Hand-over note, customer visit: crop-spraying contractor

The customer sprays vineyards, rice and steep plots for other farms. It wants a battery-powered quadcopter spraying drone. It flies the machines itself and pays for every repair, so depot staff must be able to fix one with hand tools and cheap spares. Expect 300 aircraft a year.

What they need:
- Carry 10 L (10 kg) of liquid. Empty mass with batteries 13 kg. Take-off mass must stay below 25 kg in any case, because their licences end there.
- Fly 10 minutes on one charge, starting with a full tank.
- Spray up to 1.5 L/min, over a strip at least 4 m wide from 2 m above the crop.
- Use the packs they own: six-cell lithium, 22.2 V, 16 Ah, 190 × 77 × 65 mm, 1.85 kg. They charge and carry them in pairs, 44.4 V per pair. Packs are swapped at the field edge.
- Travel in a van bay 600 × 600 mm and 550 mm high, batteries out. One person in work gloves packs and unpacks it beside the field.
- Stand ready to fly on a landing platform 2.2 m across, blade tips included.
- Survive a landing with a full tank at 0.7 m/s downward and 0.4 m/s sideways with nothing bent.
- Stand spray mist, dust and a daily hose-down. Spray liquid must not reach the electrics, even if a hose leaks.
- Let the operator clean the filter in the field without emptying the tank.

Cost: they compare us with importers. We need a build cost of about €3,200 without batteries at this volume, and no large tooling bill up front. Processes and suppliers are open.

---

**What a full tank asks of four rotors**

The masses I expect are 6.3 kg for frame, tank and landing gear, 4 × 0.85 kg for outer arms, 4 × 0.33 kg for rotors, 0.5 kg for leads and hoses and 3.7 kg for two packs. That is 15.2 kg empty and 25.2 kg full, or 247 N. I want about twice that as full thrust for gusts and climbing, so each rotor must give 120 N.

1. **Propellers of 30 inches (762 mm), driven directly.** Large discs save battery. In hover each rotor lifts 62 N over 0.456 m², an ideal 460 W. At about 60% propeller efficiency the four shafts take 3.1 kW, or roughly 70 A at 44.4 V before losses in motors and controllers. With 80% of 16 Ah usable, that gives at most 11 minutes with the tank kept full. Rotors 584 mm from the centre stand 826 mm apart, so neighbouring tips clear by 64 mm. The span over the tips is 1168 + 762 = 1930 mm.

2. **Motors of 120 rpm per volt.** Full thrust needs about 4.5 N m at 4,400 rpm. The motor gives 9.55/120 = 0.080 N m per ampere, so it draws 57 A, inside an 80 A controller. It would run free at 5,300 rpm, which leaves voltage in hand. Hover takes about 2.3 N m against 2.5 rated, so the windings' heat must be tested. The 120 N of thrust is small for a 6901 bearing, rated about 1.5 kN static.

3. **The two packs in series.** In parallel, the four motors' 228 A peak would become 456 A, with cables and plugs to match.

**Getting 1.9 m into a 600 mm bay**

4. **Arms that fold sideways.** Rigid arms would leave a square of 826 + 92 = 918 mm over the motors. Arms folding down would hang the motors 394 − 308 − 46 = 40 mm above the ground, in mud and stubble. Upright pins, 276 mm from the centre and 20 mm beside each tube's axis, swing the arms 140 degrees at their own height. Friction washers, pressed by disc springs, hold them there.

5. **A hand screw locks each arm.** Thrust bends the joint with 120 N × 0.308 m = 37 N m and pulls its underside open, so the lock lies there. A toggle latch has a fixed stroke, and wear becomes play: 0.1 mm over the joint's 41 mm from lock to top edge is 0.75 mm at the rotor. An M6 screw takes up its own wear. Its 22 mm knob is meant for gloves, a disc spring keeps the preload, and a sprung ball stops it from backing off.

6. **Motor leads inside, spray hose outside.** The phase leads cross the fold in a corrugated conduit, with slack coiled in the outer tube. The hose runs under the arm, where a leak drips on the crop and not into the motor pod.

**Aluminium or carbon**

7. **Aluminium tubes, 30 × 1.5 mm, 6061-T6.** Where the tube leaves the frame, the moment is 120 N × 0.397 m = 48 N m and the stress 52 MPa, against about 240 at yield. A 25 mm tube would reach 78 MPa and bend 1.8 times as far. Carbon tubes of the same size would save about 0.26 kg. The price and the depots decide against them: aluminium is cheap, and can be sawn and drilled anywhere.

8. **Two 2 mm plates, 36 mm apart.** Milled corner blocks and split clamps hold each arm at two places, and the tubes slide out for repair. The lower plate is 7075-T6, because the legs bend it.

**Keeping liquid below and electrics dry**

9. **Tank under the frame, between the legs.** On top, every leak would run over the electronics. The inside profile is about 395 cm² by 26.2 cm wide, or 10.3 L; the raised top roughly makes up for pockets and rounded corners. The packs lie on the tank and slide in from the rear.

10. **A wet bay with small dry rooms.** Sealing the whole frame would mean sealing four arms and every rail window. Instead the bay drains, the controllers are potted, the power board has its own housing, and a gasketed canopy covers the flight electronics. A fan stirs the canopy's air.

11. **A flat-fan nozzle under each rotor.** A boom would be one more thing to fold and break. Four size 01 tips give 4 × 0.39 = 1.6 L/min at 3 bar, and the pump can reach 4 bar. From 2 m, 110 degree fans reach 2 × 2 m × tan 55° + 0.83 m = 6.5 m across in still air.

12. **Skids on four splayed legs.** The 406 mm track resists tipping. Moulded tees join legs to skids and touch the ground first, so cheap pieces wear.

**How 300 a year are made**

- Plates, hatch, pod covers and small strips: laser-cut. Tray and pump bracket are also bent. No tooling.
- Corner blocks, rails, clamps, fold halves, pods, leg sockets: milled 6061-T6, with bores and tapped holes reachable in few set-ups.
- Arm tubes, legs, tank bars: sawn and drilled in jigs; those for the arm tubes also clock the rotors upright. Skids are only sawn.
- Hinge pins, lock screws, nozzle stems, acetal bushes, bar plugs, filler neck, outlet boss: turned.
- Canopy, cap, board housing, skid tees: injection moulded with draft. These are the only injection moulds.
- Tank: rotationally moulded polyethylene. A blow mould would cost too much at this volume. Neck and bosses are spin-welded on.
- Gaskets, pads and mat: die-cut sheet.
- Power board: etched FR4 with six layers of heavy copper, soldered.
- Bought: motors, propellers, controllers, flight electronics, pump, flow meter, valve, strainer, nozzles, fittings, springs and fasteners.

**Leads and hoses**

- Packs, anti-spark plugs, a slow 200 A fuse, then the board and four controllers. Pulling either plug cuts all power.
- Tank, valve, strainer, pump, meter, four-way distributor, then one 6 mm hose to each nozzle.

**Order of assembly and service**

1. Housing, board, controllers and leg sockets go on the lower plate, then rails and corner blocks.
2. Each arm is bonded and riveted before its conduit and leads are drawn in. Then the pod goes on.
3. Arms slide in to their stops, clocked by dowels. The upper plate closes the clamps.
4. The tank, with pump and tray, is bolted to its bars. The legs pass through the bar clamps into their sockets, and the skids follow.
5. Canopy, packs and propellers go on last.

Fuse and plugs are reached with canopy and hatch off. With the valve shut, the strainer bowl unscrews on a full tank.

**Check against the brief**

The model that follows lacks five changes named below: the saving in weight, the quick-release hub, the lower arm lock, the splash guard and the propeller rack. All five hold up its release.

- 10 L: about 10.3 L to the brim, so little air space. To be measured.
- Empty mass 13 kg: **missed**, about 15.2 kg. A weight budget must find 2.2 kg and whatever the changes below add, first in the milled pieces; whether they can give so much is still to be shown. Carbon arm tubes would give 0.26 kg, at a price.
- Take-off below 25 kg: **missed**, 25.2 kg by estimate and 25.5 kg filled to the brim, so that saving comes first. To be weighed; until it is below 25 kg, it must not fly with a full tank.
- 10 minutes: not shown. That allows 77 A, and the shafts alone take 70 in a full hover. Spraying lightens the load; the whole flight's current, with losses and pump, must be worked out, then tested.
- 1.5 L/min and 4 m strip: 1.6 L/min at 3 bar and 6.5 m by geometry. To be tested in rotor wash.
- Customer's packs in pairs: met at nominal size, 190 × 154 mm in 191 × 155 mm between the pads. Used packs must be measured, and the lips set wider if they have swollen.
- Van bay: met for the aircraft, about 515 mm square over the lock knobs and 488 mm high, propellers off. These are 762 mm long and must lie on the bay's diagonal; a rack in the 62 mm above the cap is still to be drawn.
- One person in gloves: **partly missed**. The locks need no tool, only 0.9 N m on each knob, to be tried in gloves; but the propellers come off with four screws each. One-piece blades are simpler than folding ones, and this is their price. A latched quick-release hub must replace the screws; its hold and balance need a test.
- Platform 2.2 m: met, 1.93 m.
- Landing: to be tested. I estimate that the lower plate yields at 25 N m per leg, and that 0.8 m/s down with 0.5 m/s drift asks for 21.
- Mist, dust and hose-down: to be tested. Packs, battery plugs, motors, pump and flow meter come with no sealing class; their suppliers must confirm one.
- Leaks: met for drips, not for jets. Three hoses cross under the lower plate, right above the packs, and a bare one would drip on them. Each therefore runs in a 9 mm sleeve, from just above the distributor to 139 mm from the centre along its arm. That is 139 × cos 45° = 98 mm to the side, where the packs end at 77 mm. Both ends are open, so a leak drains beside the packs. At 4 bar, though, bare hoses and the distributor can squirt at packs and plugs, so a splash guard must go between.
- Filter cleaned on a full tank: met.
- Hand-tool repair: met. The arm joints are bonded and riveted, and parting them would take heat and a rivet tool, so arm halves come as ready-bonded spares that bolt on. Each leg is held in its socket by a bolt and a set screw instead of a bond, as a leg with its socket on cannot pass through the bar clamp. An inner tube or a leg socket still means taking off canopy and upper plate.
- €3,200: not costed, nor are the spares and the five moulds; all need quotes before release. Aluminium tube, laser-cut plates, few moulds and the rotationally moulded tank serve it.

Other weak spots: full thrust pulls the joint's underside open with 37 N m / 41 mm = 0.9 kN. I estimate that the lock bears 630 N of it, against a preload of about 670 N, and the hinge pin the rest, so the joint needs a load test. With only 6% in hand, the lock must sit lower, which lessens its load and makes room under the sleeve for the larger knob that a stronger disc spring needs. Height, spring and knob have to be worked out together, as the neighbouring arm's pod folds in beside the lock. The 228 A peak exceeds the fuse's rating and is allowed for seconds only. If it blows, all four rotors stop in flight, so the power board has a current sensor, by which the flight controller brings the current back under 200 A within the time that the fuse's curve allows. That limit has still to be set and tested.

design.py (build123d, millimetres) builds the pieces and their assembly, and ends with product, the parts list, where each made piece names the folder of its shop programs. Its other words: bodies: what moves as one, the first standing still; joins: how the copies of a body hold; joints: a tree, each at 0 in the pose drawn; after: joints that move first; holds_by: the pair that keeps a setting, or hand, or load; stops: copies that meet at the end of a range; couples: gears, screws, belts and cables; followers: pushed along until they touch; cables: drawn only; order: each copy with the way it comes from, and how far; show: about six seconds of the product at work; in_place: wound, tied or threaded where it sits; carries: the load of its use; yearly: how many are made in a year; spec: the ratings, loads, sizes and flows of such a product; turn: leaves its place by turning; drives: what moves each axis; tools: tool points with their payload; balances: it walks, flies, swims or balances. Part 1 of 4:

FILE: design.py
"""Ten-litre spraying quadcopter: square plate frame, four arms that fold sideways, 30 inch propellers, a nozzle under each rotor."""
import functools
import math

from build123d import *


# ---- general
PLATE = 2
M3_CLEAR, M4_CLEAR = 3.4, 4.5
PITCH = {3: 0.5, 4: 0.7, 5: 0.8, 6: 1}
G18_D, G18_PITCH = 9.73, 0.907  # pipe thread G1/8, ISO 228
LEAD_IN = 0.5
TAP_DEPTH = 8  # blind holes M3
SLIT = 2.5
SOFT_R = 4  # corners of foam pads
SPRING_PIN_D, SPRING_PIN_L = 3, 24  # ISO 8752
SEAL_CORD, SEAL_GROOVE, SEAL_DEPTH = 1.5, 2, 1.2  # the small O-rings are squeezed by a fifth
TAPPING_D, TAPPING_PILOT, TAPPING_CLEAR = 2.9, 2.3, 3.2
ARM_ANGLES = (45, 135, 225, 315)

# ---- centre frame; r runs along an arm from the centre, s across it
FRAME_HALF = 130
CORNER_R = 159
LOWER_Z = 374  # underside of the lower plate
BAY = 36  # between the plates
FLOOR_Z = LOWER_Z + PLATE
UPPER_Z = FLOOR_Z + BAY
DECK_Z = UPPER_Z + PLATE
ARM_Z = FLOOR_Z + BAY / 2
UPPER_HALF, UPPER_CORNER_R = 121, 129
SCALLOP = ((9, 121), (22, 105), (42, 105), (57, 121))  # two in each edge of the upper plate
OPENING_HALF, OPENING_CORNER_R = 60, 70  # fuse and plugs are reached through the upper plate
HATCH_HALF, HATCH_CORNER_R, HATCH_SCREW_R, CLINCH_HOLE = 80, 96, 89, 4.2
CONTROLLER_X = 10  # of the flight controller
HATCH_GROMMETS = ((CONTROLLER_X, 45), (CONTROLLER_X, -45))
HATCH_TOP = DECK_Z + PLATE
POST_AT = 115  # standoff in the middle of each side
BLOCK_L, BLOCK_HALF, BLOCK_TOP = 29, 25, 23  # corner block; heights from the arm's axis
WING_HALF, WING_Z = 37.5, 15
BLOCK_BOLT = (139, 21)
BLOCK_SLOT, BLOCK_SLOT_R = (148, 11, 26), 3.5  # r, length, width of the window over the tube
HEAD_BORE, HEAD_DEPTH = 6, 3
COLLAR_D, COLLAR_L, SLIT_END = 35, 28, 3
LUG_OUT, LUG_H, LUG_L, LUG_SCREW = 26.5, 14, 10, 22.5
RAIL_T, RAIL_H, RAIL_END, RAIL_STEP, RAIL_SCREW = 8, 40, 93.5, 76.8, 81.5
RAIL_MITRE = FRAME_HALF - (BLOCK_HALF + 0.2) * math.sqrt(2)
RAIL_LOW = BAY / 2 + WING_Z
RAIL_WINDOWS, RAIL_WINDOW_H = ((0, 32), (46, 52), (-46, 52), (81, 8), (-81, 8)), 18  # middle and length
CLAMP_R, CLAMP_L, CLAMP_HALF, CLAMP_GAP = 111, 22, 25, 0.4  # split root clamps
CLAMP_HOLE_X, CLAMP_HOLE_S = 6, 20.5
CLAMP_LIP, CLAMP_LIP_D, DOWEL_D, DOWEL_L = 2, 26, 4, 6  # the tube stops on the lip, and a dowel clocks it
LOOM_AT, LOOM_D = (-19, 112), 13  # socket for the leads of tank and compass
ANTENNAS, ANTENNA_D = ((19, 109), (112, -70)), 6.35  # SMA bulkheads
DRAIN_AT, DRAIN_D = (79, 99), 6  # spray and wash water leave the bay beside each arm

# ---- arms
ROTOR_R = 584
TUBE_D, TUBE_WALL = 30, 1.5
TUBE_SEAT, POD_SEAT = 30.2, 30.15  # closed and slit bores, for anodised tube of 30 +/-0.1, EN 754-7
TUBE_START = CLAMP_R - CLAMP_L / 2 + CLAMP_LIP
KEY_PLAY = 0.1  # of the dowel and the dog point in their holes in the tubes
FOLD_R, FOLD_RANGE = 276, 140
FLANGE_L, FLANGE_HALF, FLANGE_SIDE, FLANGE_BEVEL = 14, 18, 25, 17  # the side and the bevel lie at the lock
SLEEVE_D, SLEEVE_IN, SLEEVE_OUT = 34, 56, 48
LINER_D, LINER_BORE, LINER_SET, LINER_LIP, LINER_COLLAR, LINER_PRESS = 19, 14, 0.5, 1, (22, 3), 0.08  # the cable way
LINER_END = FLANGE_L + LINER_COLLAR[1]
TRUMPET_R, TRUMPET_ANGLE = 12, 30  # its mouth
CONDUIT_D, CONDUIT_OUT, CONDUIT_RIB, CONDUIT_BARB = 13, 100, 1, 0.6  # corrugated, NW 10; how far it reaches into the outer arm, and the rib that holds it
PIN_S, KNUCKLE_R, EAR_T = 20, 6, 6
PIN_D, PIN_HEAD_D, PIN_PLAY, PIN_LEAD_IN, PIN_THREAD, PIN_THREAD_L, PIN_RELIEF, PIN_ROOT, PIN_KEY = 6, 8, 0.03, 0.3, 5, 8.5, 1.5, 0.55, 4
PIVOT_BUSH_D, PIVOT_BUSH_L, FRICTION_T, THRUST_T = 8, 6, 2, 1.6
DISCS, DISC_D, DISC_BORE, DISC_T, DISC_CONE, DISC_SET = 3, 12.5, 6.2, 0.7, 0.3, 0.22  # nested disc springs DIN 2093 A, and how far the nut presses them
EAR_Z = FLANGE_HALF - EAR_T
TONGUE_HALF = EAR_Z - FRICTION_T
PIN_SHOULDER = TONGUE_HALF + THRUST_T
PIN_NUT_Z = -FLANGE_HALF - THRUST_T - DISCS * DISC_T - DISC_CONE + DISC_SET
PIN_STEP = -21  # where the thread begins
NOTCH_L, NOTCH_S, NOTCH_FILLET = 8, 11, 3  # the fillets end outside the hinge's washers
LAND_S, RELIEF = 1, 0.3  # the faces bear only between lock and pin, so that the lock preloads the pin too
LOCK_LUG_R, LOCK_Z, LOCK_LUG_W = 7, -23, 17
LOCK_S, LOCK_LUG_Z = LOCK_LUG_R - FLANGE_SIDE, LOCK_Z - LOCK_LUG_R
LOCK_D, LOCK_CLEAR, LOCK_L, LOCK_THREAD_L, LOCK_WAIST, LOCK_NECK, LOCK_TRAVEL = 6, 6.4, 22, 8, 4.4, 2, 8
LOCK_RAMP = 30  # the cone that leads the disc spring from the waist back on to the neck
LOCK_NUT_D, LOCK_NUT_L, LOCK_NUT_PITCH, LOCK_NUT_SET = 8, 10, 1, 0.3  # steel insert in the fixed half
KEEPER_X, KEEPER_S, KEEPER_TOP, KEEPER_SPOT = 10.5, LOCK_S - 3.9, -2, 4  # its pin stands in the lock screw's waist
KNOB_D, KNOB_L = 22, 9  # large enough for gloves
KNOB_X = FLANGE_L + DISC_T + DISC_CONE - DISC_SET
DIMPLES, DIMPLE_R, DIMPLE_D, DETENT_GAP = 20, 9, 2.2, 0.3  # the detent under the knob
PLUNGER_D, PLUNGER_L, PLUNGER_BALL, PLUNGER_STROKE = 5, 12, 3, 0.9
INNER_RIVETS, OUTER_RIVETS, RIVET_HOLE = (-32, -44), (23, 35), 3.3  # from the joint face

# ---- motor pod, heights from the arm's axis
POD_BACK, POD_FRONT, POD_HALF, POD_NOSE, POD_TOP, POD_BOTTOM = 40, 36, 26, 25, 22, 27
POD_ROOF, POD_SOCKET, POD_WALL, POD_ROOM_FRONT, POD_ROOM_FILLET, POD_ROOM_NOSE = 3.5, 21, 2.5, 28, 6.5, 20
POD_SHOULDER, POD_WAY, POD_WAY_Z = 2, 24, -2.8  # the tube's stop, and the way through it, which meets the slit
POD_LUG_L, POD_LUG_HALF, POD_LUG_Z, POD_SCREW = 11, 10, 16, (-34.5, -21.5)
DOG_X, DOG_THREAD, DOG_SCREW_L, DOG_D, DOG_L = -29, 5, 12, 3.5, 2.5  # the screw that clocks the pod
COVER_SCREWS, COVER_DRAIN = ((-24, 20), (-24, -20), (32, 0)), (-12, 4)  # the drain's place and diameter
POD_EYE, PHASE_SLOT = 16, (18.5, 15, 7)  # the slot's place, length and width
BUSH, BUSH_SEAT, PHASE_D, PHASE_STEP = (18, 10, 2), 1.6, 4, 4.1  # the motor squeezes the bush round its leads by a fifth
STEM_D, STEM_L = 16, 20
STEM_TOP, STEM_TOP_L, STEM_RELIEF, STEM_ROOT, STEM_WASHER_T = 8, 10, 2, 0.7, 1.6  # stud M8 x 1
STEM_PILOT, STEM_PILOT_L, STEM_KEY, STEM_PLAY = 12, 1.8, 5, 0.1  # pilot and foot have a flat, this far from the axis
STEM_FOOT_L, STEM_NOSE, STEM_NOSE_L, STEM_SEAL_Z, STEM_NOTCH = 17, 10, 8, 21, 5  # the foot plugs into the nozzle
STEM_WAY, STEM_WAY_L = 5, 40  # the passage
STEM_PORT, STEM_PORT_Z, STEM_FLAT, STEM_FLAT_W = 5, 8, 6.5, 12  # the hose enters from the side, below the pod
HOSE_D, SADDLES, SADDLE_L, SADDLE_TOP = 6, (208, 336, 505), 10, -5  # the hose runs under the arm
NOZZLE_D, NOZZLE_L, NOZZLE_CAP_L, NOZZLE_BOSS_Z, NOZZLE_BOSS_L = 20, 49, 28, 12, 23
NOZZLE_SCREW, NOZZLE_SCREW_L, TIP_KEY, TIP_KEY_L = 4, 16, 12, 6  # the set screw in the boss, and the tip's octagon
FAN_WAY = 90  # every flat fan of spray lies across the line of flight
RUN_AT, RUN_STEP, CLIP_AT, CLIP, CLIP_T = 62, 11.5, 30, (16, 10), 0.8  # three hoses cross flat under the lower plate
SHEATH_D = 9  # the sleeve round each of them, which keeps a leak off the batteries

# ---- motor, heights from its base
MOTOR_D, MOTOR_BASE_D, MOTOR_BASE_T, BELL_TOP, SEAT_Z = 88, 92, 5, 43, 47
MOTOR_PCD, MOTOR_SHAFT, MOTOR_TUBE = 35, 12, 30
STATOR_D, STATOR_H, STATOR_Z, SLOTS, POLES = 80, 20, 11, 36, 42
BEARING_D, BEARING_W, BEARING_Z = 24, 6, (5, 28)  # 6901

# ---- propeller 30 x 10.5 inch
PROP_PITCH = 267
HUB_D, HUB_H, HUB_PILOT, HUB_PCD, HUB_PLATE_D = 40, 11, 8, 28, 34
HUB_BLEND = ((0, 20.5, 11), (12, 19.5, 11), (22, 17, 11), (34, 14, 11), (50, 11, 10.6), (66, 7, 9.4), (80, 2.5, 6.5))  # radius, half width and thickness where the hub runs out into the blades
EDGE = 0.8  # land on both edges of a blade
PROP_ANGLES = (126, 51, 130, 53)
# radius, leading edge, trailing edge, thickness, height of the chord on the blade's axis, share of the full twist
BLADE = ((12, 14, -14, 10, 5.5, 0), (26, 14, -14, 10, 5.5, 0), (50, 14, -11, 9.5, 5.5, 0.1), (70, 15, -11, 8.5, 5.5, 0.35), (90, 19, -16, 7, 5.5, 0.7),
         (110, 24, -26, 5.5, 5.5, 0.95), (130, 28, -32, 4.5, 5.7, 1), (150, 30, -33, 4.4, 6, 1), (180, 30, -31, 4.3, 6.5, 1), (220, 29, -26, 4, 7.3, 1),
         (260, 26, -21, 3.7, 8, 1), (300, 22, -16, 3.2, 8.7, 1), (340, 16, -10, 2.6, 9.4, 1), (366, 12, -6, 2.1, 9.8, 1), (381, 6, -4, 1.6, 10, 1))

# ---- canopy and cap, heights from the canopy's rim
GASKET_T, GASKET_GAP, FOOT_D, FOOT_HOLE = 1.5, 1.2, 6, 6.6  # a foot under each screw keeps the gap
CANOPY_Z = DECK_Z + GASKET_GAP
CANOPY_HALF, CANOPY_CORNER_R, SKIRT_H, WALL, DRAFT = 103, 124, 12, 2, 2
APEX, RIB_TOP, RIB_W, RIB_H = (45, 52), (61, 46), 10, 1.5  # radius and height
CAP_D, CAP_Z, DRUM_TOP, CAP_H, CAP_BEVEL = 96, 54, 57, 19, (7, 6)
CAP_SCREW_R, GNSS_HOLE, GNSS_GROMMET = 36, (-34, 0), (10, 2, 14)  # the grommet's groove, bore and flange
CAP_SEAL, CAP_SEAL_GAP, CAP_RIBS, CAP_RIB, CAP_RIB_Z = (87, 2.5), 2, 12, (3.5, 1.2), 3.4  # an O-ring round the drum's step, and the ribs that keep it down
WELL_D, WELL_FLOOR = 6.6, 3
REAR_WELL, FRONT_WELL = (84, 0, 18, 18, 19), (93, 16, 26, 14, 21)  # air wells: r, s, length, width, floor; water runs off their floors to the outside
WELL_WALL, VENT_HOLE, VENT_D, VENT_T = 1.6, 5, 12, 0.3

# ---- landing gear; lengths run up the leg from the skid's axis
LEG_D, LEG_WALL, SKID_WALL, BAR_WALL = 16, 1.5, 2, 1
LEG_SEAT = 16.15  # for anodised tube of 16 +/-0.08, EN 754-7
LEG_X, LEG_SPLAY, SKID_Y, SKID_L, PLUG_HEAD = 50, 14, 203, 400, 3
TEE_R, TEE_L, TEE_H, TEE_GAP, TEE_BOSS_D, TEE_BOSS_H = 10.5, 52, 42, 0.3, 6.8, 7
TEE_SCREWS = ((11.8, 11.8), (11.8, 36))
PEG_Z, PEG_D, PEG_L = 25, 3.2, 2  # a peg in each half of the tee enters the leg
LEG_TOP = (LOWER_Z - TEE_R) / math.cos(math.radians(LEG_SPLAY))
LEG_TOP_Y = SKID_Y - LEG_TOP * math.sin(math.radians(LEG_SPLAY))
LEG_FOOT = LEG_D / 2 + 0.2
SOCKET_L, SOCKET_W, SOCKET_HEAD, SOCKET_H, SOCKET_NECK, SOCKET_NECK_W, SOCKET_FLOOR, SOCKET_BOLT = 34, 24, 18, 34, 24, 22, 8, 26
SOCKET_SCREWS = tuple((x, y) for x in (-12.5, 12.5) for y in (-6, 6))
CROSS_AT, CROSS_OFFSET, CROSS_R, CROSS_EAR, CROSS_EAR_W, CROSS_SCREW = 224, 19, 11.5, 18, 12, 14.5
BAR_L, BAR_BOLT, BAR_HEAD = 160, 70, 2
BAR_PLUG_D, BAR_PLUG_L = 13.8, 16
TIED_LEG, TIE_AT, TIE_W, TIE_T, TIED_OFF = 3, 170, 3.6, 1.2, 12  # the tank's hose and leads climb the far rear leg
DISTRIBUTOR_AT, DISTRIBUTOR_W, DISTRIBUTOR_R, DISTRIBUTOR_L, DISTRIBUTOR_NECK, DISTRIBUTOR_P = 254, 25, 4, 44, 17, 12  # on that leg, beside the batteries' way
DISTRIBUTOR_OFF, DISTRIBUTOR_TIES = (LEG_D + DISTRIBUTOR_W) / 2, (23, 38)
STRIP_AT, STRIP_W, COMPASS, COMPASS_SCREW = 56, 24, (34, 20, 10), 12  # the compass sits low between the far legs, clear of the heavy leads
BAR_Y = SKID_Y - CROSS_AT * math.sin(math.radians(LEG_SPLAY)) - CROSS_OFFSET * math.cos(math.radians(LEG_SPLAY))
BAR_Z = TEE_R + CROSS_AT * math.cos(math.radians(LEG_SPLAY)) - CROSS_OFFSET * math.sin(math.radians(LEG_SPLAY))

# ---- tank, heights from the floor
TANK_HALF, TANK_TOP, TANK_DECK, TANK_WALL, TANK_ROUND = 134, 260, 266, 3, 14
KEEL_X, KEEL_Z = -43, 83
TANK_SIDE = ((-170, 210), (KEEL_X, KEEL_Z), (160, 168), (172, 228), (167, 248), (150, TANK_TOP), (-148, TANK_TOP), (-170, 240))  # the rear slope lies at 45 degrees
CREASE_Z, TUCK = 140, 14  # under the crease the sides lean in
DECK_L, DECK_W = 204, 238
RECESS_HALF, RECESS_ROUND, NUT_HEAD = 85, 6, 4
NUT_HEAD_D, NUT_HOLE, NUT_L, NUT_THREAD = 13, 9, 9, 10.5  # closed bosses M4, fused into the wall
RECESS_Y = BAR_Y - LEG_D / 2 - NUT_HEAD
NECK_X, NECK_SEAT, NECK_LEAN, NECK_D, NECK_HOLE = 143, 273, 25, 60, 48  # it leans forward, away from frame and batteries
NECK_BORE, NECK_FLANGE, NECK_RELIEF, NECK_H, NECK_PITCH, NECK_ROOT = 43, 3, 5, 20, 3, 2
SUMP_D, SUMP_Z, OUTLET_HOLE = 46, 82, 26
BOSS_D, BOSS_T, SPIGOT_FIT, BOSS_WELL, BOSS_WELL_L, BOSS_PORT_Z = 36, 41, OUTLET_HOLE - 0.2, 12, 33, 30  # the valve swings clear of the sump as it is screwed in
BOSS_FACE, BOSS_FLANGE, OUTLET_SEAL = 14.5, 4, 12  # the port's flat, from the axis and from the tank, and the bore of its O-ring
TRAY_L, TRAY_W, TRAY_NUTS = 214, 166, tuple((x, y) for x in (-86, 86) for y in (-68, 68))
TRAY_Z = TANK_DECK + NUT_HEAD
LIP_R, LIP_RELIEF, LIP_FOOT = 2, 4, 5
BATTERY, MAT_L, MAT_W, MAT_T, STRAP_X, STRAP_W, STRAP_T = (190, 77, 65), 156, 152, 6, 45, 20, 1.5
BATTERY_Z = TRAY_Z + PLATE + MAT_T
REAR_LIP = 5  # above the mat; a pack is lifted over it
LIP_PAD, LIP_GAP = (30, 8, 1.5), 2  # the packs bear on rubber, not on metal
# direction, inner face, middle, width and height of the front stops, the side lips and the rear lip
LIPS = (*[(0, BATTERY[0] / 2 + LIP_GAP, s, 34, 22) for s in (-40, 40)], *[(a, BATTERY[1] + LIP_GAP, 0, 56, 18) for a in (90, 270)], (180, BATTERY[0] / 2 + LIP_GAP, 0, 114, PLATE + MAT_T + REAR_LIP))

# ---- pump bracket; x runs down the tank's rear slope, z away from it
SLOPE_X = -126
BRACKET_L, BRACKET_W, BRACKET_T, BRACKET_R, BRACKET_NUTS = 230, 52, 3, 5, tuple((x, y) for x in (-15, 15) for y in (-107, 107))
TAB_Y, TAB_W, TAB_START, TAB_DROP, TAB_L, BEND_R = -39, 36, 33, 31, 60, 3
PUMP_SCREWS = tuple((x, y) for x in (-16, 16) for y in (-26, 22))
METER_X, METER_Y = -8, 78
METER_SCREWS = ((METER_X, METER_Y - 12), (METER_X, METER_Y + 12))
SONAR_AT, SONAR_SCREW = 44, 12

# ---- electronics
BOARD_HALF, BOARD_CORNER_R, BOARD_T, BOARD_LIFT, BOARD_SCREW, XT60_R = 56, 66, 2, 8, 50, 52
TUB_HALF, TUB_CORNER_R, TUB_WALL, TUB_FLOOR, TUB_SEAL_T, TUB_SEAL_GAP, NOTCH_PLAY, TUB_DRAFT = 61.5, 71.5, 2, 2, 3, 2, 0.4, 1  # the board's housing, inside
XT60_PINS, XT30_PINS = 7.2, 5
BOARD_Z = FLOOR_Z + TUB_FLOOR + BOARD_LIFT
BOARD_TOP = BOARD_Z + BOARD_T
BOARD_HOLES = ((0, BOARD_SCREW), (0, -BOARD_SCREW), (BOARD_SCREW, 0), (-BOARD_SCREW, 0))
BOARD_IN, BOARD_PUMP, BOARD_LOGIC, BOARD_FAN = (39, 13), (-45, 14), (-14, 42), (-45, -14)
BOARD_SENSOR, CURRENT_SENSOR = (-3, 13), (5, 6, 2)  # behind the fuse, where the whole current passes under it
FUSE_P, FUSE_TAB, TERMINAL_D, TERMINAL_H, TERMINAL_HOLE = 30, 1, 11, 12, 7.2  # fuse MIDI, ISO 8820-5
LUG_T, LUG_REACH, LUG_BARREL, WASHER_T, SPRING_WASHER_T = 2, 20.5, 6.8, 1, 1.2
TERMINALS = (BOARD_IN, (BOARD_IN[0] - FUSE_P, BOARD_IN[1]), (BOARD_IN[0], -BOARD_IN[1]))  # battery plus, behind the fuse, battery minus
POWER_SOCKET, POWER_CUT, POWER_SCREW = (113, 39), (12, 24), 17
ESC, ESC_R, ESC_SCREW, ESC_FOOT_D, ESC_FOOT, PAD_T = (35, 84, 19), 84.5, 36, 6, 0.8, 1  # one on each side of the board; the feet leave the pad four fifths of its thickness
ESC_SCREWS = ((0, ESC_SCREW), (0, -ESC_SCREW))
MAIN_D, SUPPLY_Z, RIM_Z, THROTTLE_S, COAX_S = 5.7, BOARD_TOP + 18.5, UPPER_Z - 4, -32, -23  # the battery's leads, and the heights of the controllers' leads and of the thin ones
LUG_Z = (BOARD_TOP + TERMINAL_H + FUSE_TAB, BOARD_TOP + TERMINAL_H)  # plus and minus
# direction, place along the wall, diameter and height of each lead that enters the housing
TUB_LEADS = (*[(a, j * XT60_PINS / 2, PHASE_D, SUPPLY_Z - 1) for a in ARM_ANGLES for j in (-1, 1)], *[(a - 45, THROTTLE_S, 2, RIM_Z) for a in ARM_ANGLES],
             *[(0, j * BOARD_IN[1], MAIN_D, z + LUG_BARREL / 2) for j, z in zip((1, -1), LUG_Z)],
             *[(90, s - LOOM_AT[0], 3, RIM_Z - 1) for s in (-2.5, 2.5)], (90, -ANTENNAS[0][0], 2, RIM_Z), (0, COAX_S, 2, RIM_Z))
FAN_X, FAN_S, FAN_T, FAN_P, FAN_BORE, FAN_HUB = -39, 40, 10, 32, 37.4, 21
FAN_SCREWS = ((FAN_X + FAN_P / 2, -FAN_P / 2), (FAN_X - FAN_P / 2, FAN_P / 2))
CONTROLLER, RECEIVER, RECEIVER_X, GNSS_D, GNSS_H, FOAM_PAD = (54, 40, 14), (34, 26, 10), 58, 52, 10, (32, 24, 2)

UP = (Align.CENTER, Align.CENTER, Align.MIN)
sin, cos, tan = (lambda a, f=f: f(math.radians(a)) for f in (math.sin, math.cos, math.tan))


# ------------------------------------------------------------------ features that many pieces share
def polar(angle, r, s=0):
    return (r * cos(angle) - s * sin(angle), r * sin(angle) + s * cos(angle))


def octagon(half, corner_r):
    """A square with its corners cut at corner_r."""
    cut = corner_r * math.sqrt(2) - half
    return [polar(a, half, s) for a in (0, 90, 180, 270) for s in (-cut, cut)]


def bolt_circle(d):
    return [polar(a, d / 2) for a in ARM_ANGLES]


def rod(d, at, along, length, mode=Mode.ADD):
    with Locations(Plane(at, z_dir=along)):
        Cylinder(d / 2, length, align=UP, mode=mode)


def cone(d0, d1, at, along, length, mode=Mode.ADD):
    with Locations(Plane(at, z_dir=along)):
        Cone(d0 / 2, d1 / 2, length, align=UP, mode=mode)


def bore(d, at, along, depth, lead_in=0):
    rod(d, at, along, depth, Mode.SUBTRACT)
    if lead_in:
        cone(d + 2 * lead_in, d - 0.2, at, along, lead_in + 0.1, Mode.SUBTRACT)


def tap_blind(d, at, along, depth, pitch=None):
    """A blind tapped hole, with the tap drill three pitches deeper."""
    pitch = pitch or PITCH[d]
    bore(d, at, along, depth)
    bore(d - pitch, at, along, depth + 3 * pitch)


def slab(x, y, z, mode=Mode.ADD):
    """A box between limits."""
    with Locations((sum(x) / 2, sum(y) / 2, sum(z) / 2)):
        Box(abs(x[1] - x[0]), abs(y[1] - y[0]), abs(z[1] - z[0]), mode=mode)


def corners(sketch, *points):
    return [min(sketch.vertices(), key=lambda v: math.hypot(v.X - x, v.Y - y)) for x, y in points]


def turned(*profile):
    """A piece revolved about z from (radius, z) points."""
    with BuildPart() as piece:
        with BuildSketch(Plane.XZ):
            Polygon(*profile, align=None)
        revolve(axis=Axis.Z)
    return piece.part


def tube(d, wall, length, holes=()):
    """Tube along z; holes are (diameter, z, side, through both walls)."""
    with BuildPart() as piece:
        with BuildSketch():
            Circle(d / 2)
            Circle(d / 2 - wall, mode=Mode.SUBTRACT)
        extrude(amount=length)
        for hole, z, side, both in holes:
            bore(hole, Vector(side) * d + Vector(0, 0, z), -Vector(side), 2 * d if both else d)
    return piece.part


# ------------------------------------------------------------------ centre frame
def make_lower_plate():
    small = [polar(a, r, side * s) for a in ARM_ANGLES for r, s in (BLOCK_BOLT, (CLAMP_R - CLAMP_HOLE_X, CLAMP_HOLE_S)) for side in (-1, 1)]
    small += [polar(a, FRAME_HALF - RAIL_T / 2, s) for a in (0, 90, 180, 270) for s in (-RAIL_SCREW, 0, RAIL_SCREW)]
    small += [polar(a, POST_AT) for a in (0, 90, 180, 270)] + list(BOARD_HOLES)
    small += [(i * LEG_X + x, j * LEG_TOP_Y + y) for i in (-1, 1) for j in (-1, 1) for x, y in SOCKET_SCREWS]
    small += [(POWER_SOCKET[0], j * POWER_SOCKET[1] + y) for j in (-1, 1) for y in (-POWER_SCREW, POWER_SCREW)]
    small += [polar(a, ESC_R + x, y) for a in (0, 90, 180, 270) for x, y in ESC_SCREWS]
    with BuildPart() as plate:
        with BuildSketch():
            Polygon(*octagon(FRAME_HALF, CORNER_R), align=None)
            with Locations(*small):
                Circle(M3_CLEAR / 2, mode=Mode.SUBTRACT)
            with Locations(LOOM_AT):
                Circle(LOOM_D / 2 + 0.1, mode=Mode.SUBTRACT)
            with Locations(*ANTENNAS):
                Circle(ANTENNA_D / 2 + 0.1, mode=Mode.SUBTRACT)
            with GridLocations(2 * DRAIN_AT[0], 2 * DRAIN_AT[1], 2, 2):
                Circle(DRAIN_D / 2, mode=Mode.SUBTRACT)
            with Locations(*[(POWER_SOCKET[0], j * POWER_SOCKET[1]) for j in (-1, 1)]):
                RectangleRounded(POWER_CUT[0] + 0.4, POWER_CUT[1] + 0.4, 2, mode=Mode.SUBTRACT)
        extrude(amount=PLATE)
    return plate.part


def make_upper_plate():
    end = UPPER_CORNER_R * math.sqrt(2) - UPPER_HALF
    edge = [(-end, UPPER_HALF), *[(-s, r) for s, r in SCALLOP[::-1]], *SCALLOP, (end, UPPER_HALF)]
    with BuildPart() as plate:
        with BuildSketch() as outline:
            Polygon(*[polar(a, r, s) for a in (0, 90, 180, 270) for s, r in edge], align=None)
            fillet(corners(outline, *[polar(a, r, j * s) for a in (0, 90, 180, 270) for s, r in SCALLOP[1:3] for j in (-1, 1)]), 10)
            with Locations(*[polar(a, CLAMP_R + x, s) for a in ARM_ANGLES for x in (-CLAMP_HOLE_X, CLAMP_HOLE_X) for s in (-CLAMP_HOLE_S, CLAMP_HOLE_S)],
                           *[polar(a, POST_AT) for a in (0, 90, 180, 270)]):
                Circle(M3_CLEAR / 2, mode=Mode.SUBTRACT)
            with Locations(*bolt_circle(2 * HATCH_SCREW_R)):
                Circle(CLINCH_HOLE / 2, mode=Mode.SUBTRACT)
            Polygon(*octagon(OPENING_HALF, OPENING_CORNER_R), align=None, mode=Mode.SUBTRACT)
            fillet(corners(outline, *octagon(OPENING_HALF, OPENING_CORNER_R)), 10)
        extrude(amount=PLATE)
    return plate.part


def make_hatch():
    """Closes the upper plate, and carries flight controller, receiver and fan."""
    with BuildPart() as hatch:
        with BuildSketch() as outline:
            Polygon(*octagon(HATCH_HALF, HATCH_CORNER_R), align=None)
            fillet(outline.vertices(), 10)
            with Locations(*bolt_circle(2 * HATCH_SCREW_R), *FAN_SCREWS):
                Circle(M3_CLEAR / 2, mode=Mode.SUBTRACT)
            with Locations(*HATCH_GROMMETS):
                Circle(RUBBER_GROMMET_HOLE / 2 + 0.1, mode=Mode.SUBTRACT)
            with Locations((FAN_X, 0)):
                Circle(FAN_BORE / 2, mode=Mode.SUBTRACT)
        extrude(amount=PLATE)
    return hatch.part


WING_SCREW = polar(-45, FRAME_HALF - RAIL_T / 2, RAIL_SCREW)  # r, -s


def make_corner_block():
    """Origin on the tube's axis in the outer face; x runs out along the arm."""
    tip = BLOCK_HALF - WING_HALF
    back = WING_HALF - (BLOCK_L + tip)
    with BuildPart() as block:
        with BuildSketch(Plane.XY.offset(-BAY / 2)):
            Polygon((0, -BLOCK_HALF), (0, BLOCK_HALF), (tip, WING_HALF), (-BLOCK_L, back), (-BLOCK_L, -back), (tip, -WING_HALF), align=None)
        extrude(amount=BAY / 2 + BLOCK_TOP)
        for side in (-1, 1):  # the rails run under the wings
            slab((-BLOCK_L, 0), (side * BLOCK_HALF, side * 2 * WING_HALF), (-BAY, WING_Z), Mode.SUBTRACT)
        with BuildSketch(Plane.YZ) as collar:
            Circle(COLLAR_D / 2)
            Rectangle(LUG_OUT, LUG_H, align=(Align.MAX, Align.CENTER))
            fillet(corners(collar, (-COLLAR_D / 2, LUG_H / 2), (-COLLAR_D / 2, -LUG_H / 2)), 4.5)
        extrude(amount=COLLAR_L)
        slab((0, COLLAR_L - LUG_L), (-LUG_OUT, -COLLAR_D / 2), (-LUG_H, LUG_H), Mode.SUBTRACT)
        bore(TUBE_SEAT, (COLLAR_L, 0, 0), (-1, 0, 0), COLLAR_L + BLOCK_L, LEAD_IN)
        with BuildSketch(Plane.XZ):
            with Locations((COLLAR_L, 0)):
                SlotOverall(2 * (COLLAR_L - SLIT_END), SLIT)
        extrude(amount=LUG_OUT, mode=Mode.SUBTRACT)
        bore(M3_CLEAR, (COLLAR_L - LUG_L / 2, -LUG_SCREW, 0), (0, 0, 1), LUG_H)
        bore(3, (COLLAR_L - LUG_L / 2, -LUG_SCREW, 0), (0, 0, -1), LUG_H)
        with BuildSketch():
            with Locations((BLOCK_SLOT[0] - CORNER_R, 0)):
                RectangleRounded(*BLOCK_SLOT[1:], BLOCK_SLOT_R)
        extrude(amount=BLOCK_TOP, mode=Mode.SUBTRACT)
        with Locations(*[(r - CORNER_R, side * s, BLOCK_TOP) for r, s in (BLOCK_BOLT, WING_SCREW) for side in (-1, 1)]):
            CounterBoreHole(M3_CLEAR / 2, HEAD_BORE / 2, HEAD_DEPTH)
    return block.part


def make_side_rail():
    """Origin at the foot of the outer face; y runs inward."""
    with BuildPart() as rail:
        with BuildSketch():
            half = [(RAIL_END, 0), (RAIL_END, RAIL_MITRE - RAIL_END), (RAIL_MITRE - RAIL_T, RAIL_T)]
            Polygon(*half, *[(-x, y) for x, y in half[::-1]], align=None)
        extrude(amount=RAIL_H)
        for side in (-1, 1):
            slab((side * RAIL_STEP, side * RAIL_END), (0, RAIL_T), (RAIL_LOW, RAIL_H), Mode.SUBTRACT)
        with BuildSketch(Plane.XZ):
            for x, length in RAIL_WINDOWS:
                with Locations((x, BAY / 2)):
                    RectangleRounded(length, RAIL_WINDOW_H, 3)
        extrude(amount=-RAIL_T, mode=Mode.SUBTRACT)
        for x in (-RAIL_SCREW, 0, RAIL_SCREW):
            bore(3, (x, RAIL_T / 2, 0), (0, 0, 1), RAIL_H if x else BAY / 2)
    return rail.part


def make_root_clamp():
    with BuildPart() as clamp:
        slab((-CLAMP_L / 2, CLAMP_L / 2), (-CLAMP_HALF, CLAMP_HALF), (CLAMP_GAP, BAY / 2))
        bore(CLAMP_LIP_D, (-CLAMP_L, 0, 0), (1, 0, 0), 2 * CLAMP_L)
        bore(TUBE_D, (CLAMP_L / 2, 0, 0), (-1, 0, 0), CLAMP_L - CLAMP_LIP)
        bore(DOWEL_D, (0, 0, 0), (0, 0, 1), BAY)
        for s in (-CLAMP_HOLE_S, CLAMP_HOLE_S):
            bore(M3_CLEAR, (-CLAMP_HOLE_X, s, 0), (0, 0, 1), BAY)
            tap_blind(3, (CLAMP_HOLE_X, s, BAY / 2), (0, 0, -1), TAP_DEPTH)
    return clamp.part


# ------------------------------------------------------------------ arms
INNER_L = FOLD_R - FLANGE_L - TUBE_START
OUTER_L = ROTOR_R - POD_BACK + POD_SOCKET - FOLD_R - FLANGE_L
# diameter, place and side of the holes that clock each tube at both ends
INNER_HOLES = (*[(RIVET_HOLE, FOLD_R + x - TUBE_START, (0, 1, 0)) for x in INNER_RIVETS], (DOWEL_D + KEY_PLAY, CLAMP_R - TUBE_START, (0, 1, 0)))
OUTER_HOLES = (*[(RIVET_HOLE, x - FLANGE_L, (0, 1, 0)) for x in OUTER_RIVETS], (DOG_D + KEY_PLAY, ROTOR_R + DOG_X - FOLD_R - FLANGE_L, (-1, 0, 0)))


def make_inner_tube():
    return tube(TUBE_D, TUBE_WALL, INNER_L, [(*hole, False) for hole in INNER_HOLES])


def make_outer_tube():
    return tube(TUBE_D, TUBE_WALL, OUTER_L, [(*hole, False) for hole in OUTER_HOLES])


def fold_half(way, sleeve, knuckles, rivets):
    """Flange, lug, sleeve and knuckles of one half, from the joint face at x = 0 toward way; knuckles are spans in z."""
    out, ears = PIN_S + KNUCKLE_R, len(knuckles) == 2
    edge = EAR_Z if ears else TONGUE_HALF
    side = lambda s: [(s, edge), (out, edge), (out, FLANGE_HALF)] if ears else [(out, edge), (s, edge), (s, FLANGE_HALF)]
    bevel = [(FLANGE_BEVEL - FLANGE_SIDE, FLANGE_HALF), (-FLANGE_SIDE, FLANGE_HALF - FLANGE_BEVEL)]
    lug = [(-FLANGE_SIDE, LOCK_LUG_Z), (LOCK_LUG_W - FLANGE_SIDE, LOCK_LUG_Z), (LOCK_LUG_W - FLANGE_SIDE - LOCK_LUG_Z - FLANGE_HALF, -FLANGE_HALF)]
    with BuildPart() as half:
        for s, start, end in ((NOTCH_S, 0, NOTCH_L), (FLANGE_HALF, NOTCH_L, FLANGE_L)):  # notched for the other half's knuckle
            with BuildSketch(Plane.YZ.offset(way * start)) as flange:
                Polygon(*side(s), *bevel, *lug, *[(y, -z) for y, z in side(s)[::-1]], align=None)
                fillet(corners(flange, (s, edge), (s, -edge)), NOTCH_FILLET)
                for corner, radius in zip(bevel + lug, (15, 4, LOCK_LUG_R, LOCK_LUG_R, 10)):
                    fillet(corners(flange, corner), radius)
            extrude(amount=end - start, dir=(way, 0, 0))
        for low, high in knuckles:
            rod(2 * KNUCKLE_R, (0, PIN_S, low), (0, 0, 1), high - low)
        rod(SLEEVE_D, (way * FLANGE_L, 0, 0), (way, 0, 0), sleeve - FLANGE_L)
        bore(TUBE_SEAT, (way * sleeve, 0, 0), (-way, 0, 0), sleeve - FLANGE_L, LEAD_IN)
        bore(LINER_D, (way * FLANGE_L, 0, 0), (-way, 0, 0), FLANGE_L)
        for x in rivets:
            bore(RIVET_HOLE, (x, 0, 0), (0, 0, 1), SLEEVE_D)
    return half.part


def make_fixed_fold():
    with BuildPart() as fold:
        add(fold_half(-1, SLEEVE_IN, ((-FLANGE_HALF, -EAR_Z), (EAR_Z, FLANGE_HALF)), INNER_RIVETS))
        bore(LOCK_NUT_D, (0, LOCK_S, LOCK_Z), (-1, 0, 0), FLANGE_L)
        bore(PIN_HEAD_D, (0, PIN_S, FLANGE_HALF), (0, 0, -1), EAR_T, PIN_LEAD_IN)
        bore(PIN_D, (0, PIN_S, -FLANGE_HALF), (0, 0, 1), EAR_T)
    return fold.part


def make_moving_fold():
    with BuildPart() as fold:
        add(fold_half(1, SLEEVE_OUT, ((-TONGUE_HALF, TONGUE_HALF),), OUTER_RIVETS))
        slab((0, RELIEF), (-FLANGE_SIDE, LAND_S), (LOCK_LUG_Z, FLANGE_HALF), Mode.SUBTRACT)
        bore(LOCK_CLEAR, (0, LOCK_S, LOCK_Z), (1, 0, 0), FLANGE_L)
        bore(PLUNGER_D, (0, LOCK_S + DIMPLE_R, LOCK_Z), (1, 0, 0), FLANGE_L)
        bore(KEEPER_SPOT, (KEEPER_X, KEEPER_S, KEEPER_TOP), (0, 0, 1), FLANGE_HALF)
        bore(SPRING_PIN_D, (KEEPER_X, KEEPER_S, KEEPER_TOP), (0, 0, -1), KEEPER_TOP - LOCK_LUG_Z)
        bore(PIVOT_BUSH_D, (0, PIN_S, TONGUE_HALF), (0, 0, -1), 2 * TONGUE_HALF, PIN_LEAD_IN)
    return fold.part


LOCK_RAMP_L = (LOCK_D - LOCK_WAIST) / 2 / tan(LOCK_RAMP)


def make_lock_screw():
    """Draws the two lugs together through a disc spring. Its waist keeps it in the moving half, and a sprung ball drops into the dimples. Origin under the knurled knob."""
    r, waist, knob, thread_end = LOCK_D / 2, LOCK_WAIST / 2, KNOB_D / 2, LOCK_THREAD_L - LOCK_L
    with BuildPart() as screw:
        add(turned((0, -LOCK_L), (waist, -LOCK_L), (r, r - waist - LOCK_L), (r, thread_end), (waist, thread_end), (waist, -LOCK_NECK - LOCK_RAMP_L), (r, -LOCK_NECK), (r, 0),
                   (knob - LEAD_IN, 0), (knob, LEAD_IN), (knob, KNOB_L - LEAD_IN), (knob - LEAD_IN, KNOB_L), (0, KNOB_L)))
        with PolarLocations(DIMPLE_R, DIMPLES):
            Cone(DIMPLE_D / 2, 0, DIMPLE_D / 2, align=UP, mode=Mode.SUBTRACT)
    return screw.part


def make_hinge_pin():
    """The head floats in the upper ear, so nut and disc springs press the tongue on its friction washer without bending the ears. Origin on the arm's level."""
    head, body, screw, end = (PIN_HEAD_D - PIN_PLAY) / 2, (PIN_D - PIN_PLAY) / 2, PIN_THREAD / 2, PIN_STEP - PIN_THREAD_L
    with BuildPart() as pin:
        add(turned((0, end), (screw - PIN_ROOT, end), (screw, end + PIN_ROOT), (screw, PIN_STEP - PIN_RELIEF), (screw - PIN_ROOT, PIN_STEP - PIN_RELIEF), (screw - PIN_ROOT, PIN_STEP),
                   (body - PIN_LEAD_IN, PIN_STEP), (body, PIN_STEP + PIN_LEAD_IN), (body, PIN_SHOULDER), (head, PIN_SHOULDER), (head, FLANGE_HALF), (0, FLANGE_HALF)))
        hexagon(PIN_KEY, FLANGE_HALF - PIN_KEY, PIN_KEY, Mode.SUBTRACT)
        cone(PIN_KEY, 0, (0, 0, FLANGE_HALF - PIN_KEY), (0, 0, -1), PIN_KEY / 2 / tan(70), Mode.SUBTRACT)
    return pin.part


TRUMPET_MOUTH, TRUMPET_END = LINER_BORE / 2 + TRUMPET_R * (1 - cos(TRUMPET_ANGLE)), LINER_SET + TRUMPET_R * sin(TRUMPET_ANGLE)
RIB_BORE = CONDUIT_D - 2 * CONDUIT_BARB


def liner():
    """A collared bush with a trumpet mouth, which ends short of the rivets. Origin in the joint face."""
    inside, outside, collar = LINER_BORE / 2, (LINER_D + LINER_PRESS) / 2, LINER_COLLAR[0] / 2
    with BuildPart() as bush:
        with BuildSketch(Plane.XZ):
            with BuildLine():
                Polyline((TRUMPET_MOUTH, LINER_SET), (outside - PIN_LEAD_IN, LINER_SET), (outside, LINER_SET + PIN_LEAD_IN), (outside, FLANGE_L), (collar, FLANGE_L), (collar, LINER_END),
                         (inside, LINER_END), (inside, TRUMPET_END))
                TangentArc((inside, TRUMPET_END), (TRUMPET_MOUTH, LINER_SET), tangent=(0, -1))
            make_face()
        revolve(axis=Axis.Z)
    return bush.part


def make_cable_liner():
    """In the moving half; the conduit slides in it."""
    with BuildPart() as piece:
        add(liner())
        fillet(piece.edges().group_by(Axis.Z)[-1].sort_by(SortBy.RADIUS)[0], LINER_LIP)
    return piece.part


def make_conduit_bush():
    """In the fixed half; its rib snaps into the conduit's last groove."""
    inside, rib = LINER_BORE / 2, RIB_BORE / 2
    with BuildPart() as piece:
        add(liner())
        add(turned((inside, LINER_END), (rib, LINER_END), (rib, LINER_END - CONDUIT_RIB), (inside, LINER_END - CONDUIT_RIB - inside + rib)))
    return piece.part


def pod_outline(back, front, half, back_radius, nose_radius):
    with BuildSketch() as outline:
        Polygon((-back, -half), (front, -half), (front, half), (-back, half), align=None)
        fillet(outline.vertices().group_by(Axis.X)[-1], nose_radius)
        fillet(outline.vertices().group_by(Axis.X)[0], back_radius)
    return outline.sketch


def pod_room():
    return pod_outline(POD_BACK - POD_SOCKET - POD_SHOULDER, POD_ROOM_FRONT, POD_HALF - POD_WALL, POD_ROOM_FILLET, POD_ROOM_NOSE)


def make_motor_pod():
    """Origin where the tube's axis meets the motor's."""
    room_back = POD_BACK - POD_SOCKET - POD_SHOULDER
    with BuildPart() as pod:
        with BuildSketch(Plane.XY.offset(-POD_BOTTOM)):
            add(pod_outline(POD_BACK, POD_FRONT, POD_HALF, 3, POD_NOSE))
        extrude(amount=POD_BOTTOM + POD_TOP)
        with BuildSketch(Plane.XY.offset(-POD_BOTTOM)):
            add(pod_room())
        extrude(amount=POD_BOTTOM + POD_TOP - POD_ROOF, mode=Mode.SUBTRACT)
        with BuildSketch(Plane.XY.offset(-POD_BOTTOM)):  # leaves the clamp's lug
            with Locations(*[(-POD_BACK, side * POD_HALF) for side in (-1, 1)]):
                RectangleRounded(2 * POD_LUG_L, 2 * (POD_HALF - POD_LUG_HALF), 1.8)
        extrude(amount=POD_BOTTOM - POD_LUG_Z, mode=Mode.SUBTRACT)
        bore(POD_SEAT, (-POD_BACK, 0, 0), (1, 0, 0), POD_SOCKET, LEAD_IN)
        bore(POD_WAY, (-POD_BACK, 0, POD_WAY_Z), (1, 0, 0), POD_BACK)
        bore(DOG_THREAD, (DOG_X, 0, 0), (0, -1, 0), POD_HALF)
        slab((-POD_BACK, -room_back), (-SLIT / 2, SLIT / 2), (-POD_BOTTOM, 0), Mode.SUBTRACT)
        bore(M4_CLEAR, (POD_SCREW[0], 0, POD_SCREW[1]), (0, -1, 0), POD_HALF)
        bore(4, (POD_SCREW[0], 0, POD_SCREW[1]), (0, 1, 0), POD_HALF)
        for x, y in COVER_SCREWS:
            tap_blind(3, (x, y, -POD_BOTTOM), (0, 0, 1), TAP_DEPTH)
        with BuildSketch(Plane.XY.offset(POD_TOP)):
            Circle(POD_EYE / 2)  # clears the motor's shaft screw
            with Locations(*bolt_circle(MOTOR_PCD)):
                Circle(M4_CLEAR / 2)
            with Locations((PHASE_SLOT[0], 0)):
                SlotOverall(*PHASE_SLOT[1:], rotation=90)
        extrude(amount=-POD_ROOF, mode=Mode.SUBTRACT)
        with BuildSketch(Plane.XY.offset(POD_TOP)):
            with Locations((PHASE_SLOT[0], 0)):
                SlotOverall(BUSH[0] + 0.4, BUSH[1] + 0.4, rotation=90)
        extrude(amount=-BUSH_SEAT, mode=Mode.SUBTRACT)
    return pod.part


def make_lead_bush():
    with BuildPart() as bush:
        with BuildSketch():
            SlotOverall(*BUSH[:2])
            SlotCenterToCenter(2 * PHASE_STEP, PHASE_D, mode=Mode.SUBTRACT)
        extrude(amount=BUSH[2])
    return bush.part


def make_pod_cover():
    with BuildPart() as cover:
        with BuildSketch():
            add(pod_outline(POD_BACK - POD_LUG_L, POD_FRONT, POD_HALF, 2, POD_NOSE))
            Circle((STEM_PILOT + STEM_PLAY) / 2, mode=Mode.SUBTRACT)
            with Locations((-STEM_KEY, 0)):  # the hole's flat clocks the stem
                Rectangle(STEM_PILOT - 2 * STEM_KEY, STEM_PILOT, align=(Align.MAX, Align.CENTER))
            with Locations(*COVER_SCREWS):
                Circle(M3_CLEAR / 2, mode=Mode.SUBTRACT)
            with Locations((COVER_DRAIN[0], 0)):
                Circle(COVER_DRAIN[1] / 2, mode=Mode.SUBTRACT)
        extrude(amount=PLATE)
    return cover.part


# distance from the axis, middle and width of the flats for the fitting, the cover and the set screw
STEM_FLATS = ((STEM_FLAT, -STEM_PORT_Z, STEM_FLAT_W), (STEM_KEY - STEM_PLAY / 2, STEM_NOTCH / 2, STEM_NOTCH), (STEM_KEY, -STEM_L - NOZZLE_BOSS_Z, STEM_NOTCH))


def make_nozzle_stem():
    """Origin at the shoulder under the pod's cover. The stud on top is solid, so no liquid enters the pod. One flat keys it in the cover, and the nozzle's set screw bears on another."""
    r, top, pilot, nose, root = STEM_D / 2, STEM_TOP / 2, (STEM_PILOT - STEM_PLAY) / 2, (STEM_NOSE - STEM_PLAY) / 2, STEM_NOSE / 2 - SEAL_DEPTH
    foot, seal, relief = -STEM_L - STEM_FOOT_L, -STEM_L - STEM_SEAL_Z, STEM_PILOT_L + STEM_RELIEF
    end = foot - STEM_NOSE_L
    step = end + STEM_WAY_L
    with BuildPart() as stem:
        add(turned((0, step + STEM_WAY / 2 / tan(59)), (STEM_WAY / 2, step), (STEM_WAY / 2, end), (nose - LEAD_IN, end), (nose, end + LEAD_IN),
                   (nose, seal - SEAL_GROOVE / 2), (root, seal - SEAL_GROOVE / 2), (root, seal + SEAL_GROOVE / 2), (nose, seal + SEAL_GROOVE / 2),
                   (nose, foot), (pilot - LEAD_IN, foot), (pilot, foot + LEAD_IN), (pilot, -STEM_L), (r - LEAD_IN, -STEM_L), (r, -STEM_L + LEAD_IN), (r, -LEAD_IN), (r - LEAD_IN, 0),
                   (pilot, 0), (pilot, STEM_PILOT_L), (top - STEM_ROOT, STEM_PILOT_L), (top - STEM_ROOT, relief), (top, relief),
                   (top, STEM_TOP_L - STEM_ROOT), (top - STEM_ROOT, STEM_TOP_L), (0, STEM_TOP_L)))
        for off, middle, width in STEM_FLATS:
            slab((-r, -off), (-r, r), (middle - width / 2, middle + width / 2), Mode.SUBTRACT)
        bore(STEM_PORT, (-r, 0, -STEM_PORT_Z), (1, 0, 0), r)
    return stem.part

# ------------------------------------------------------------------ propellers
def blade_row(r):
    """The blade's sizes at radius r, on curves through the rows that never overshoot them."""
    rates = [[(v - u) / (b[0] - a[0]) for u, v in zip(a, b)] for a, b in zip(BLADE, BLADE[1:])]
    slopes = [rates[0], *([2 * p * q / (p + q) if p * q > 0 else 0 for p, q in zip(a, b)] for a, b in zip(rates, rates[1:])), rates[-1]]
    k = max(i for i in range(len(BLADE) - 1) if BLADE[i][0] <= r)
    h = BLADE[k + 1][0] - BLADE[k][0]
    t = (r - BLADE[k][0]) / h
    return [(1 + 2 * t) * (1 - t) ** 2 * a + t * (1 - t) ** 2 * h * p + t * t * (3 - 2 * t) * b + t * t * (t - 1) * h * q
            for a, b, p, q in zip(BLADE[k], BLADE[k + 1], slopes[k], slopes[k + 1])]


def blade_point(r, u, face=0):
    """The point at share u of the chord from the leading edge: on the chord (0), the back (1) or the face (-1)."""
    _, lead, trail, thick, z, twist = blade_row(r)
    y = lead + (trail - lead) * u
    tail = 0.6 + 0.5 * twist  # oval at the root, a flat-faced aerofoil further out
    peak = 0.6 / (0.6 + tail)
    full = (u / peak) ** 0.6 * ((1 - u) / (1 - peak)) ** tail * (thick - EDGE)
    return Vector(r, y, z + y * twist * PROP_PITCH / (2 * math.pi * r) + face * (EDGE / 2 + full * (0.5 + face * 0.4 * twist)))


BLADE_STATIONS = [BLADE[0][0] + (BLADE[-1][0] - BLADE[0][0]) * k / 30 for k in range(31)]


@functools.cache
def make_propeller_ccw():
    shares = [0, 0.04, 0.13, 0.28, 0.46, 0.64, 0.8, 0.92, 1]
    sections = []
    for r in BLADE_STATIONS:
        back, face = ([blade_point(r, u, side) for u in shares] for side in (1, -1))
        sections.append(Wire([Edge.make_spline(back, parameters=shares), Edge.make_line(back[-1], face[-1]),
                              Edge.make_spline(face[::-1], parameters=[1 - u for u in shares[::-1]]), Edge.make_line(face[0], back[0])]))
    blade = Solid.make_loft(sections)
    with BuildPart() as propeller:
        for r, half, thick in (*[(-r, *rest) for r, *rest in HUB_BLEND[:0:-1]], *HUB_BLEND):
            with BuildSketch(Plane.YZ.offset(r)):
                with Locations((0, HUB_H / 2)):
                    RectangleRounded(2 * half, thick, 2)
        loft(ruled=True)
        with PolarLocations(0, 2):
            add(blade)
        with Locations(*bolt_circle(HUB_PCD)):
            Hole(TAPPING_CLEAR / 2)
        Hole(HUB_PILOT / 2)
    return propeller.part


def make_propeller_cw():  # rotors 2 and 4 turn the other way, so their blades are mirrored
    with BuildPart() as propeller:
        add(make_propeller_ccw())
        mirror(about=Plane.XZ, mode=Mode.REPLACE)
    return propeller.part


def make_propeller_plate():
    with BuildPart() as plate:
        with BuildSketch():
            Circle(HUB_PLATE_D / 2)
            Circle(2, mode=Mode.SUBTRACT)
            with Locations(*bolt_circle(HUB_PCD)):
                Circle(TAPPING_CLEAR / 2, mode=Mode.SUBTRACT)
        extrude(amount=PLATE)
    return plate.part


# ------------------------------------------------------------------ canopy
CANOPY_SCREWS = [polar(a, CLAMP_R + CLAMP_HOLE_X, s) for a in ARM_ANGLES for s in (-CLAMP_HOLE_S, CLAMP_HOLE_S)]
CAP_SCREWS = [polar(a, CAP_SCREW_R) for a in (0, 120, 240)]
AIR_WELLS = ((180, *REAR_WELL), (ARM_ANGLES[0], *FRONT_WELL))


def facet(a, b, c):
    """The plane through three points, facing up."""
    normal = (Vector(b) - Vector(a)).cross(Vector(c) - Vector(a))
    return Plane(a, z_dir=normal if normal.Z > 0 else -normal)


@functools.cache
def canopy_body(inset):
    """The faceted pyramid with its drum, set in by inset."""
    lean = SKIRT_H * tan(DRAFT)
    eave, apex = (*octagon(CANOPY_HALF - lean, CANOPY_CORNER_R - lean)[1], SKIRT_H), (APEX[0], 0, APEX[1])
    rib_top = (*polar(45, RIB_TOP[0], -RIB_W / 2), RIB_TOP[1])
    flank = facet(apex, eave, rib_top)
    rib_foot = flank.intersect(Axis((*polar(45, CANOPY_CORNER_R, -RIB_W / 2), 0), (0, 0, 1)))
    across, swap = (lambda p: (p[0], -p[1], p[2])), (lambda p: (p[1], p[0], p[2]))
    facets = [Plane((CANOPY_HALF, 0, 0), z_dir=(cos(DRAFT), 0, sin(DRAFT))), Plane((*polar(45, CANOPY_CORNER_R), 0), z_dir=(*polar(45, cos(DRAFT)), sin(DRAFT))),
              facet(apex, eave, across(eave)), flank, facet(apex, across(eave), across(rib_top)), facet(rib_top, swap(rib_top), tuple(rib_foot)), facet(rib_top, swap(rib_top), apex)]
    with BuildPart() as body:
        Box(3 * CANOPY_HALF, 3 * CANOPY_HALF, APEX[1] - inset, align=UP)
        for turn in (0, 90, 180, 270):
            for plane in facets:
                split(bisect_by=Plane(Rot(0, 0, turn) * plane.offset(-inset).location), keep=Keep.BOTTOM)
        drum, step = CAP_D / 2 - inset, CAP_D / 2 - WALL - CAP_SEAL_GAP
        if inset:
            add(turned((0, 30), (drum + 0.6, 30), (drum, CAP_Z - inset), (step - inset, CAP_Z - inset), (step - inset - 0.1, DRUM_TOP - inset), (0, DRUM_TOP - inset)))
        else:
            add(turned((0, 30), (drum + 0.6, 30), (drum, CAP_Z), (step, CAP_Z), (step - 0.1, DRUM_TOP), (0, DRUM_TOP)))
            for a in ARM_ANGLES:  # the four ribs
                with BuildSketch(Plane(Rot(0, 0, a) * Plane.XZ.location)):
                    Polygon((RIB_TOP[0] - 1, RIB_TOP[1] - 1), (RIB_TOP[0], RIB_TOP[1] + RIB_H), (CANOPY_CORNER_R - 2, rib_foot.Z + RIB_H + 1), (CANOPY_CORNER_R - 1.5, rib_foot.Z - 0.5), align=None)
                extrude(amount=RIB_W / 2 - 0.2, both=True)
    return body.part


def air_well(angle, r, s, length, width, floor, grow=0):
    with BuildPart() as well:
        with BuildSketch(Plane(Rot(0, 0, angle) * Pos(r, s, floor - grow))):
            RectangleRounded(length + 2 * grow, width + 2 * grow, 1 + grow)
        extrude(amount=APEX[1] - floor, taper=-DRAFT)
    return well.part


@functools.cache
def canopy_room():
    """The inside, less the screw bosses and the walls of the air wells."""
    with BuildPart() as room:
        add(canopy_body(WALL))
        for well in AIR_WELLS:
            add(air_well(*well, grow=WELL_WALL), mode=Mode.SUBTRACT)
        for a in ARM_ANGLES:
            for side in (-1, 1):
                with BuildSketch(Plane(Rot(0, 0, a) * Pos(CLAMP_R + CLAMP_HOLE_X, side * CLAMP_HOLE_S) * Rot(0, 0, side * 22.5) * Pos(6, 0))):
                    SlotCenterToCenter(12, WELL_D + 3.4)
                extrude(amount=30, taper=-1, mode=Mode.SUBTRACT)
    return room.part


@functools.cache
def canopy_openings():
    with BuildPart() as openings:
        for angle, r, s, length, width, floor in AIR_WELLS:
            add(air_well(angle, r, s, length, width, floor))
            rod(VENT_HOLE, (*polar(angle, r, s), floor), (0, 0, -1), WELL_WALL)  # closed by a membrane
        for x, y in CANOPY_SCREWS:
            cone(WELL_D - 0.3, WELL_D + 0.4, (x, y, WELL_FLOOR), (0, 0, 1), 20)
            rod(M3_CLEAR, (x, y, 0), (0, 0, 1), WELL_FLOOR)
        for x, y in CAP_SCREWS:
            rod(TAPPING_CLEAR, (x, y, DRUM_TOP), (0, 0, -1), WALL)
        rod(GNSS_GROMMET[0], (*GNSS_HOLE, DRUM_TOP), (0, 0, -1), WALL)
    return openings.part


def canopy_feet():
    with BuildPart() as feet:
        with BuildSketch():
            with Locations(*CANOPY_SCREWS):
                Circle(FOOT_D / 2)
                Circle(M3_CLEAR / 2, mode=Mode.SUBTRACT)
        extrude(amount=-GASKET_GAP)
    return feet.part


def make_canopy():
    with BuildPart() as canopy:
        add(canopy_body(0))
        add(canopy_room(), mode=Mode.SUBTRACT)
        add(canopy_openings(), mode=Mode.SUBTRACT)
        add(canopy_feet())
    return canopy.part


def cap_body(inset):
    r, top, ease = CAP_D / 2 - inset, CAP_H - inset, inset * 0.4
    return turned((0, 0), (r, 0), (r - 0.25, CAP_H - CAP_BEVEL[1] - ease), (CAP_D / 2 - CAP_BEVEL[0] - ease, top), (0, top))


def make_cap():
    foot = DRUM_TOP - CAP_Z
    with BuildPart() as cap:
        add(cap_body(0))
        add(cap_body(WALL), mode=Mode.SUBTRACT)
        cone(CAP_D - 2 * (WALL - LEAD_IN), CAP_D - 2 * (WALL + LEAD_IN), (0, 0, 0), (0, 0, 1), 3 * LEAD_IN, Mode.SUBTRACT)  # leads the O-ring in
        with BuildSketch(Plane.XY.offset(CAP_RIB_Z)):
            with PolarLocations((CAP_D - WALL - CAP_RIB[0]) / 2, CAP_RIBS, 180 / CAP_RIBS):
                Rectangle(*CAP_RIB)
        extrude(amount=CAP_H - CAP_RIB_Z - WALL, taper=-0.5)
        add(cap_body(0), mode=Mode.INTERSECT)
        for x, y in CAP_SCREWS:
            cone(5.8, 6.2, (x, y, foot), (0, 0, 1), CAP_H - foot - 1)
            cone(TAPPING_PILOT + 0.1, TAPPING_PILOT - 0.15, (x, y, foot), (0, 0, 1), CAP_H - foot - WALL, Mode.SUBTRACT)
    return cap.part


GASKET_OUT, GASKET_IN = octagon(CANOPY_HALF + 0.5, CANOPY_CORNER_R + 0.5), octagon(CANOPY_HALF - 5, CANOPY_CORNER_R - 13)
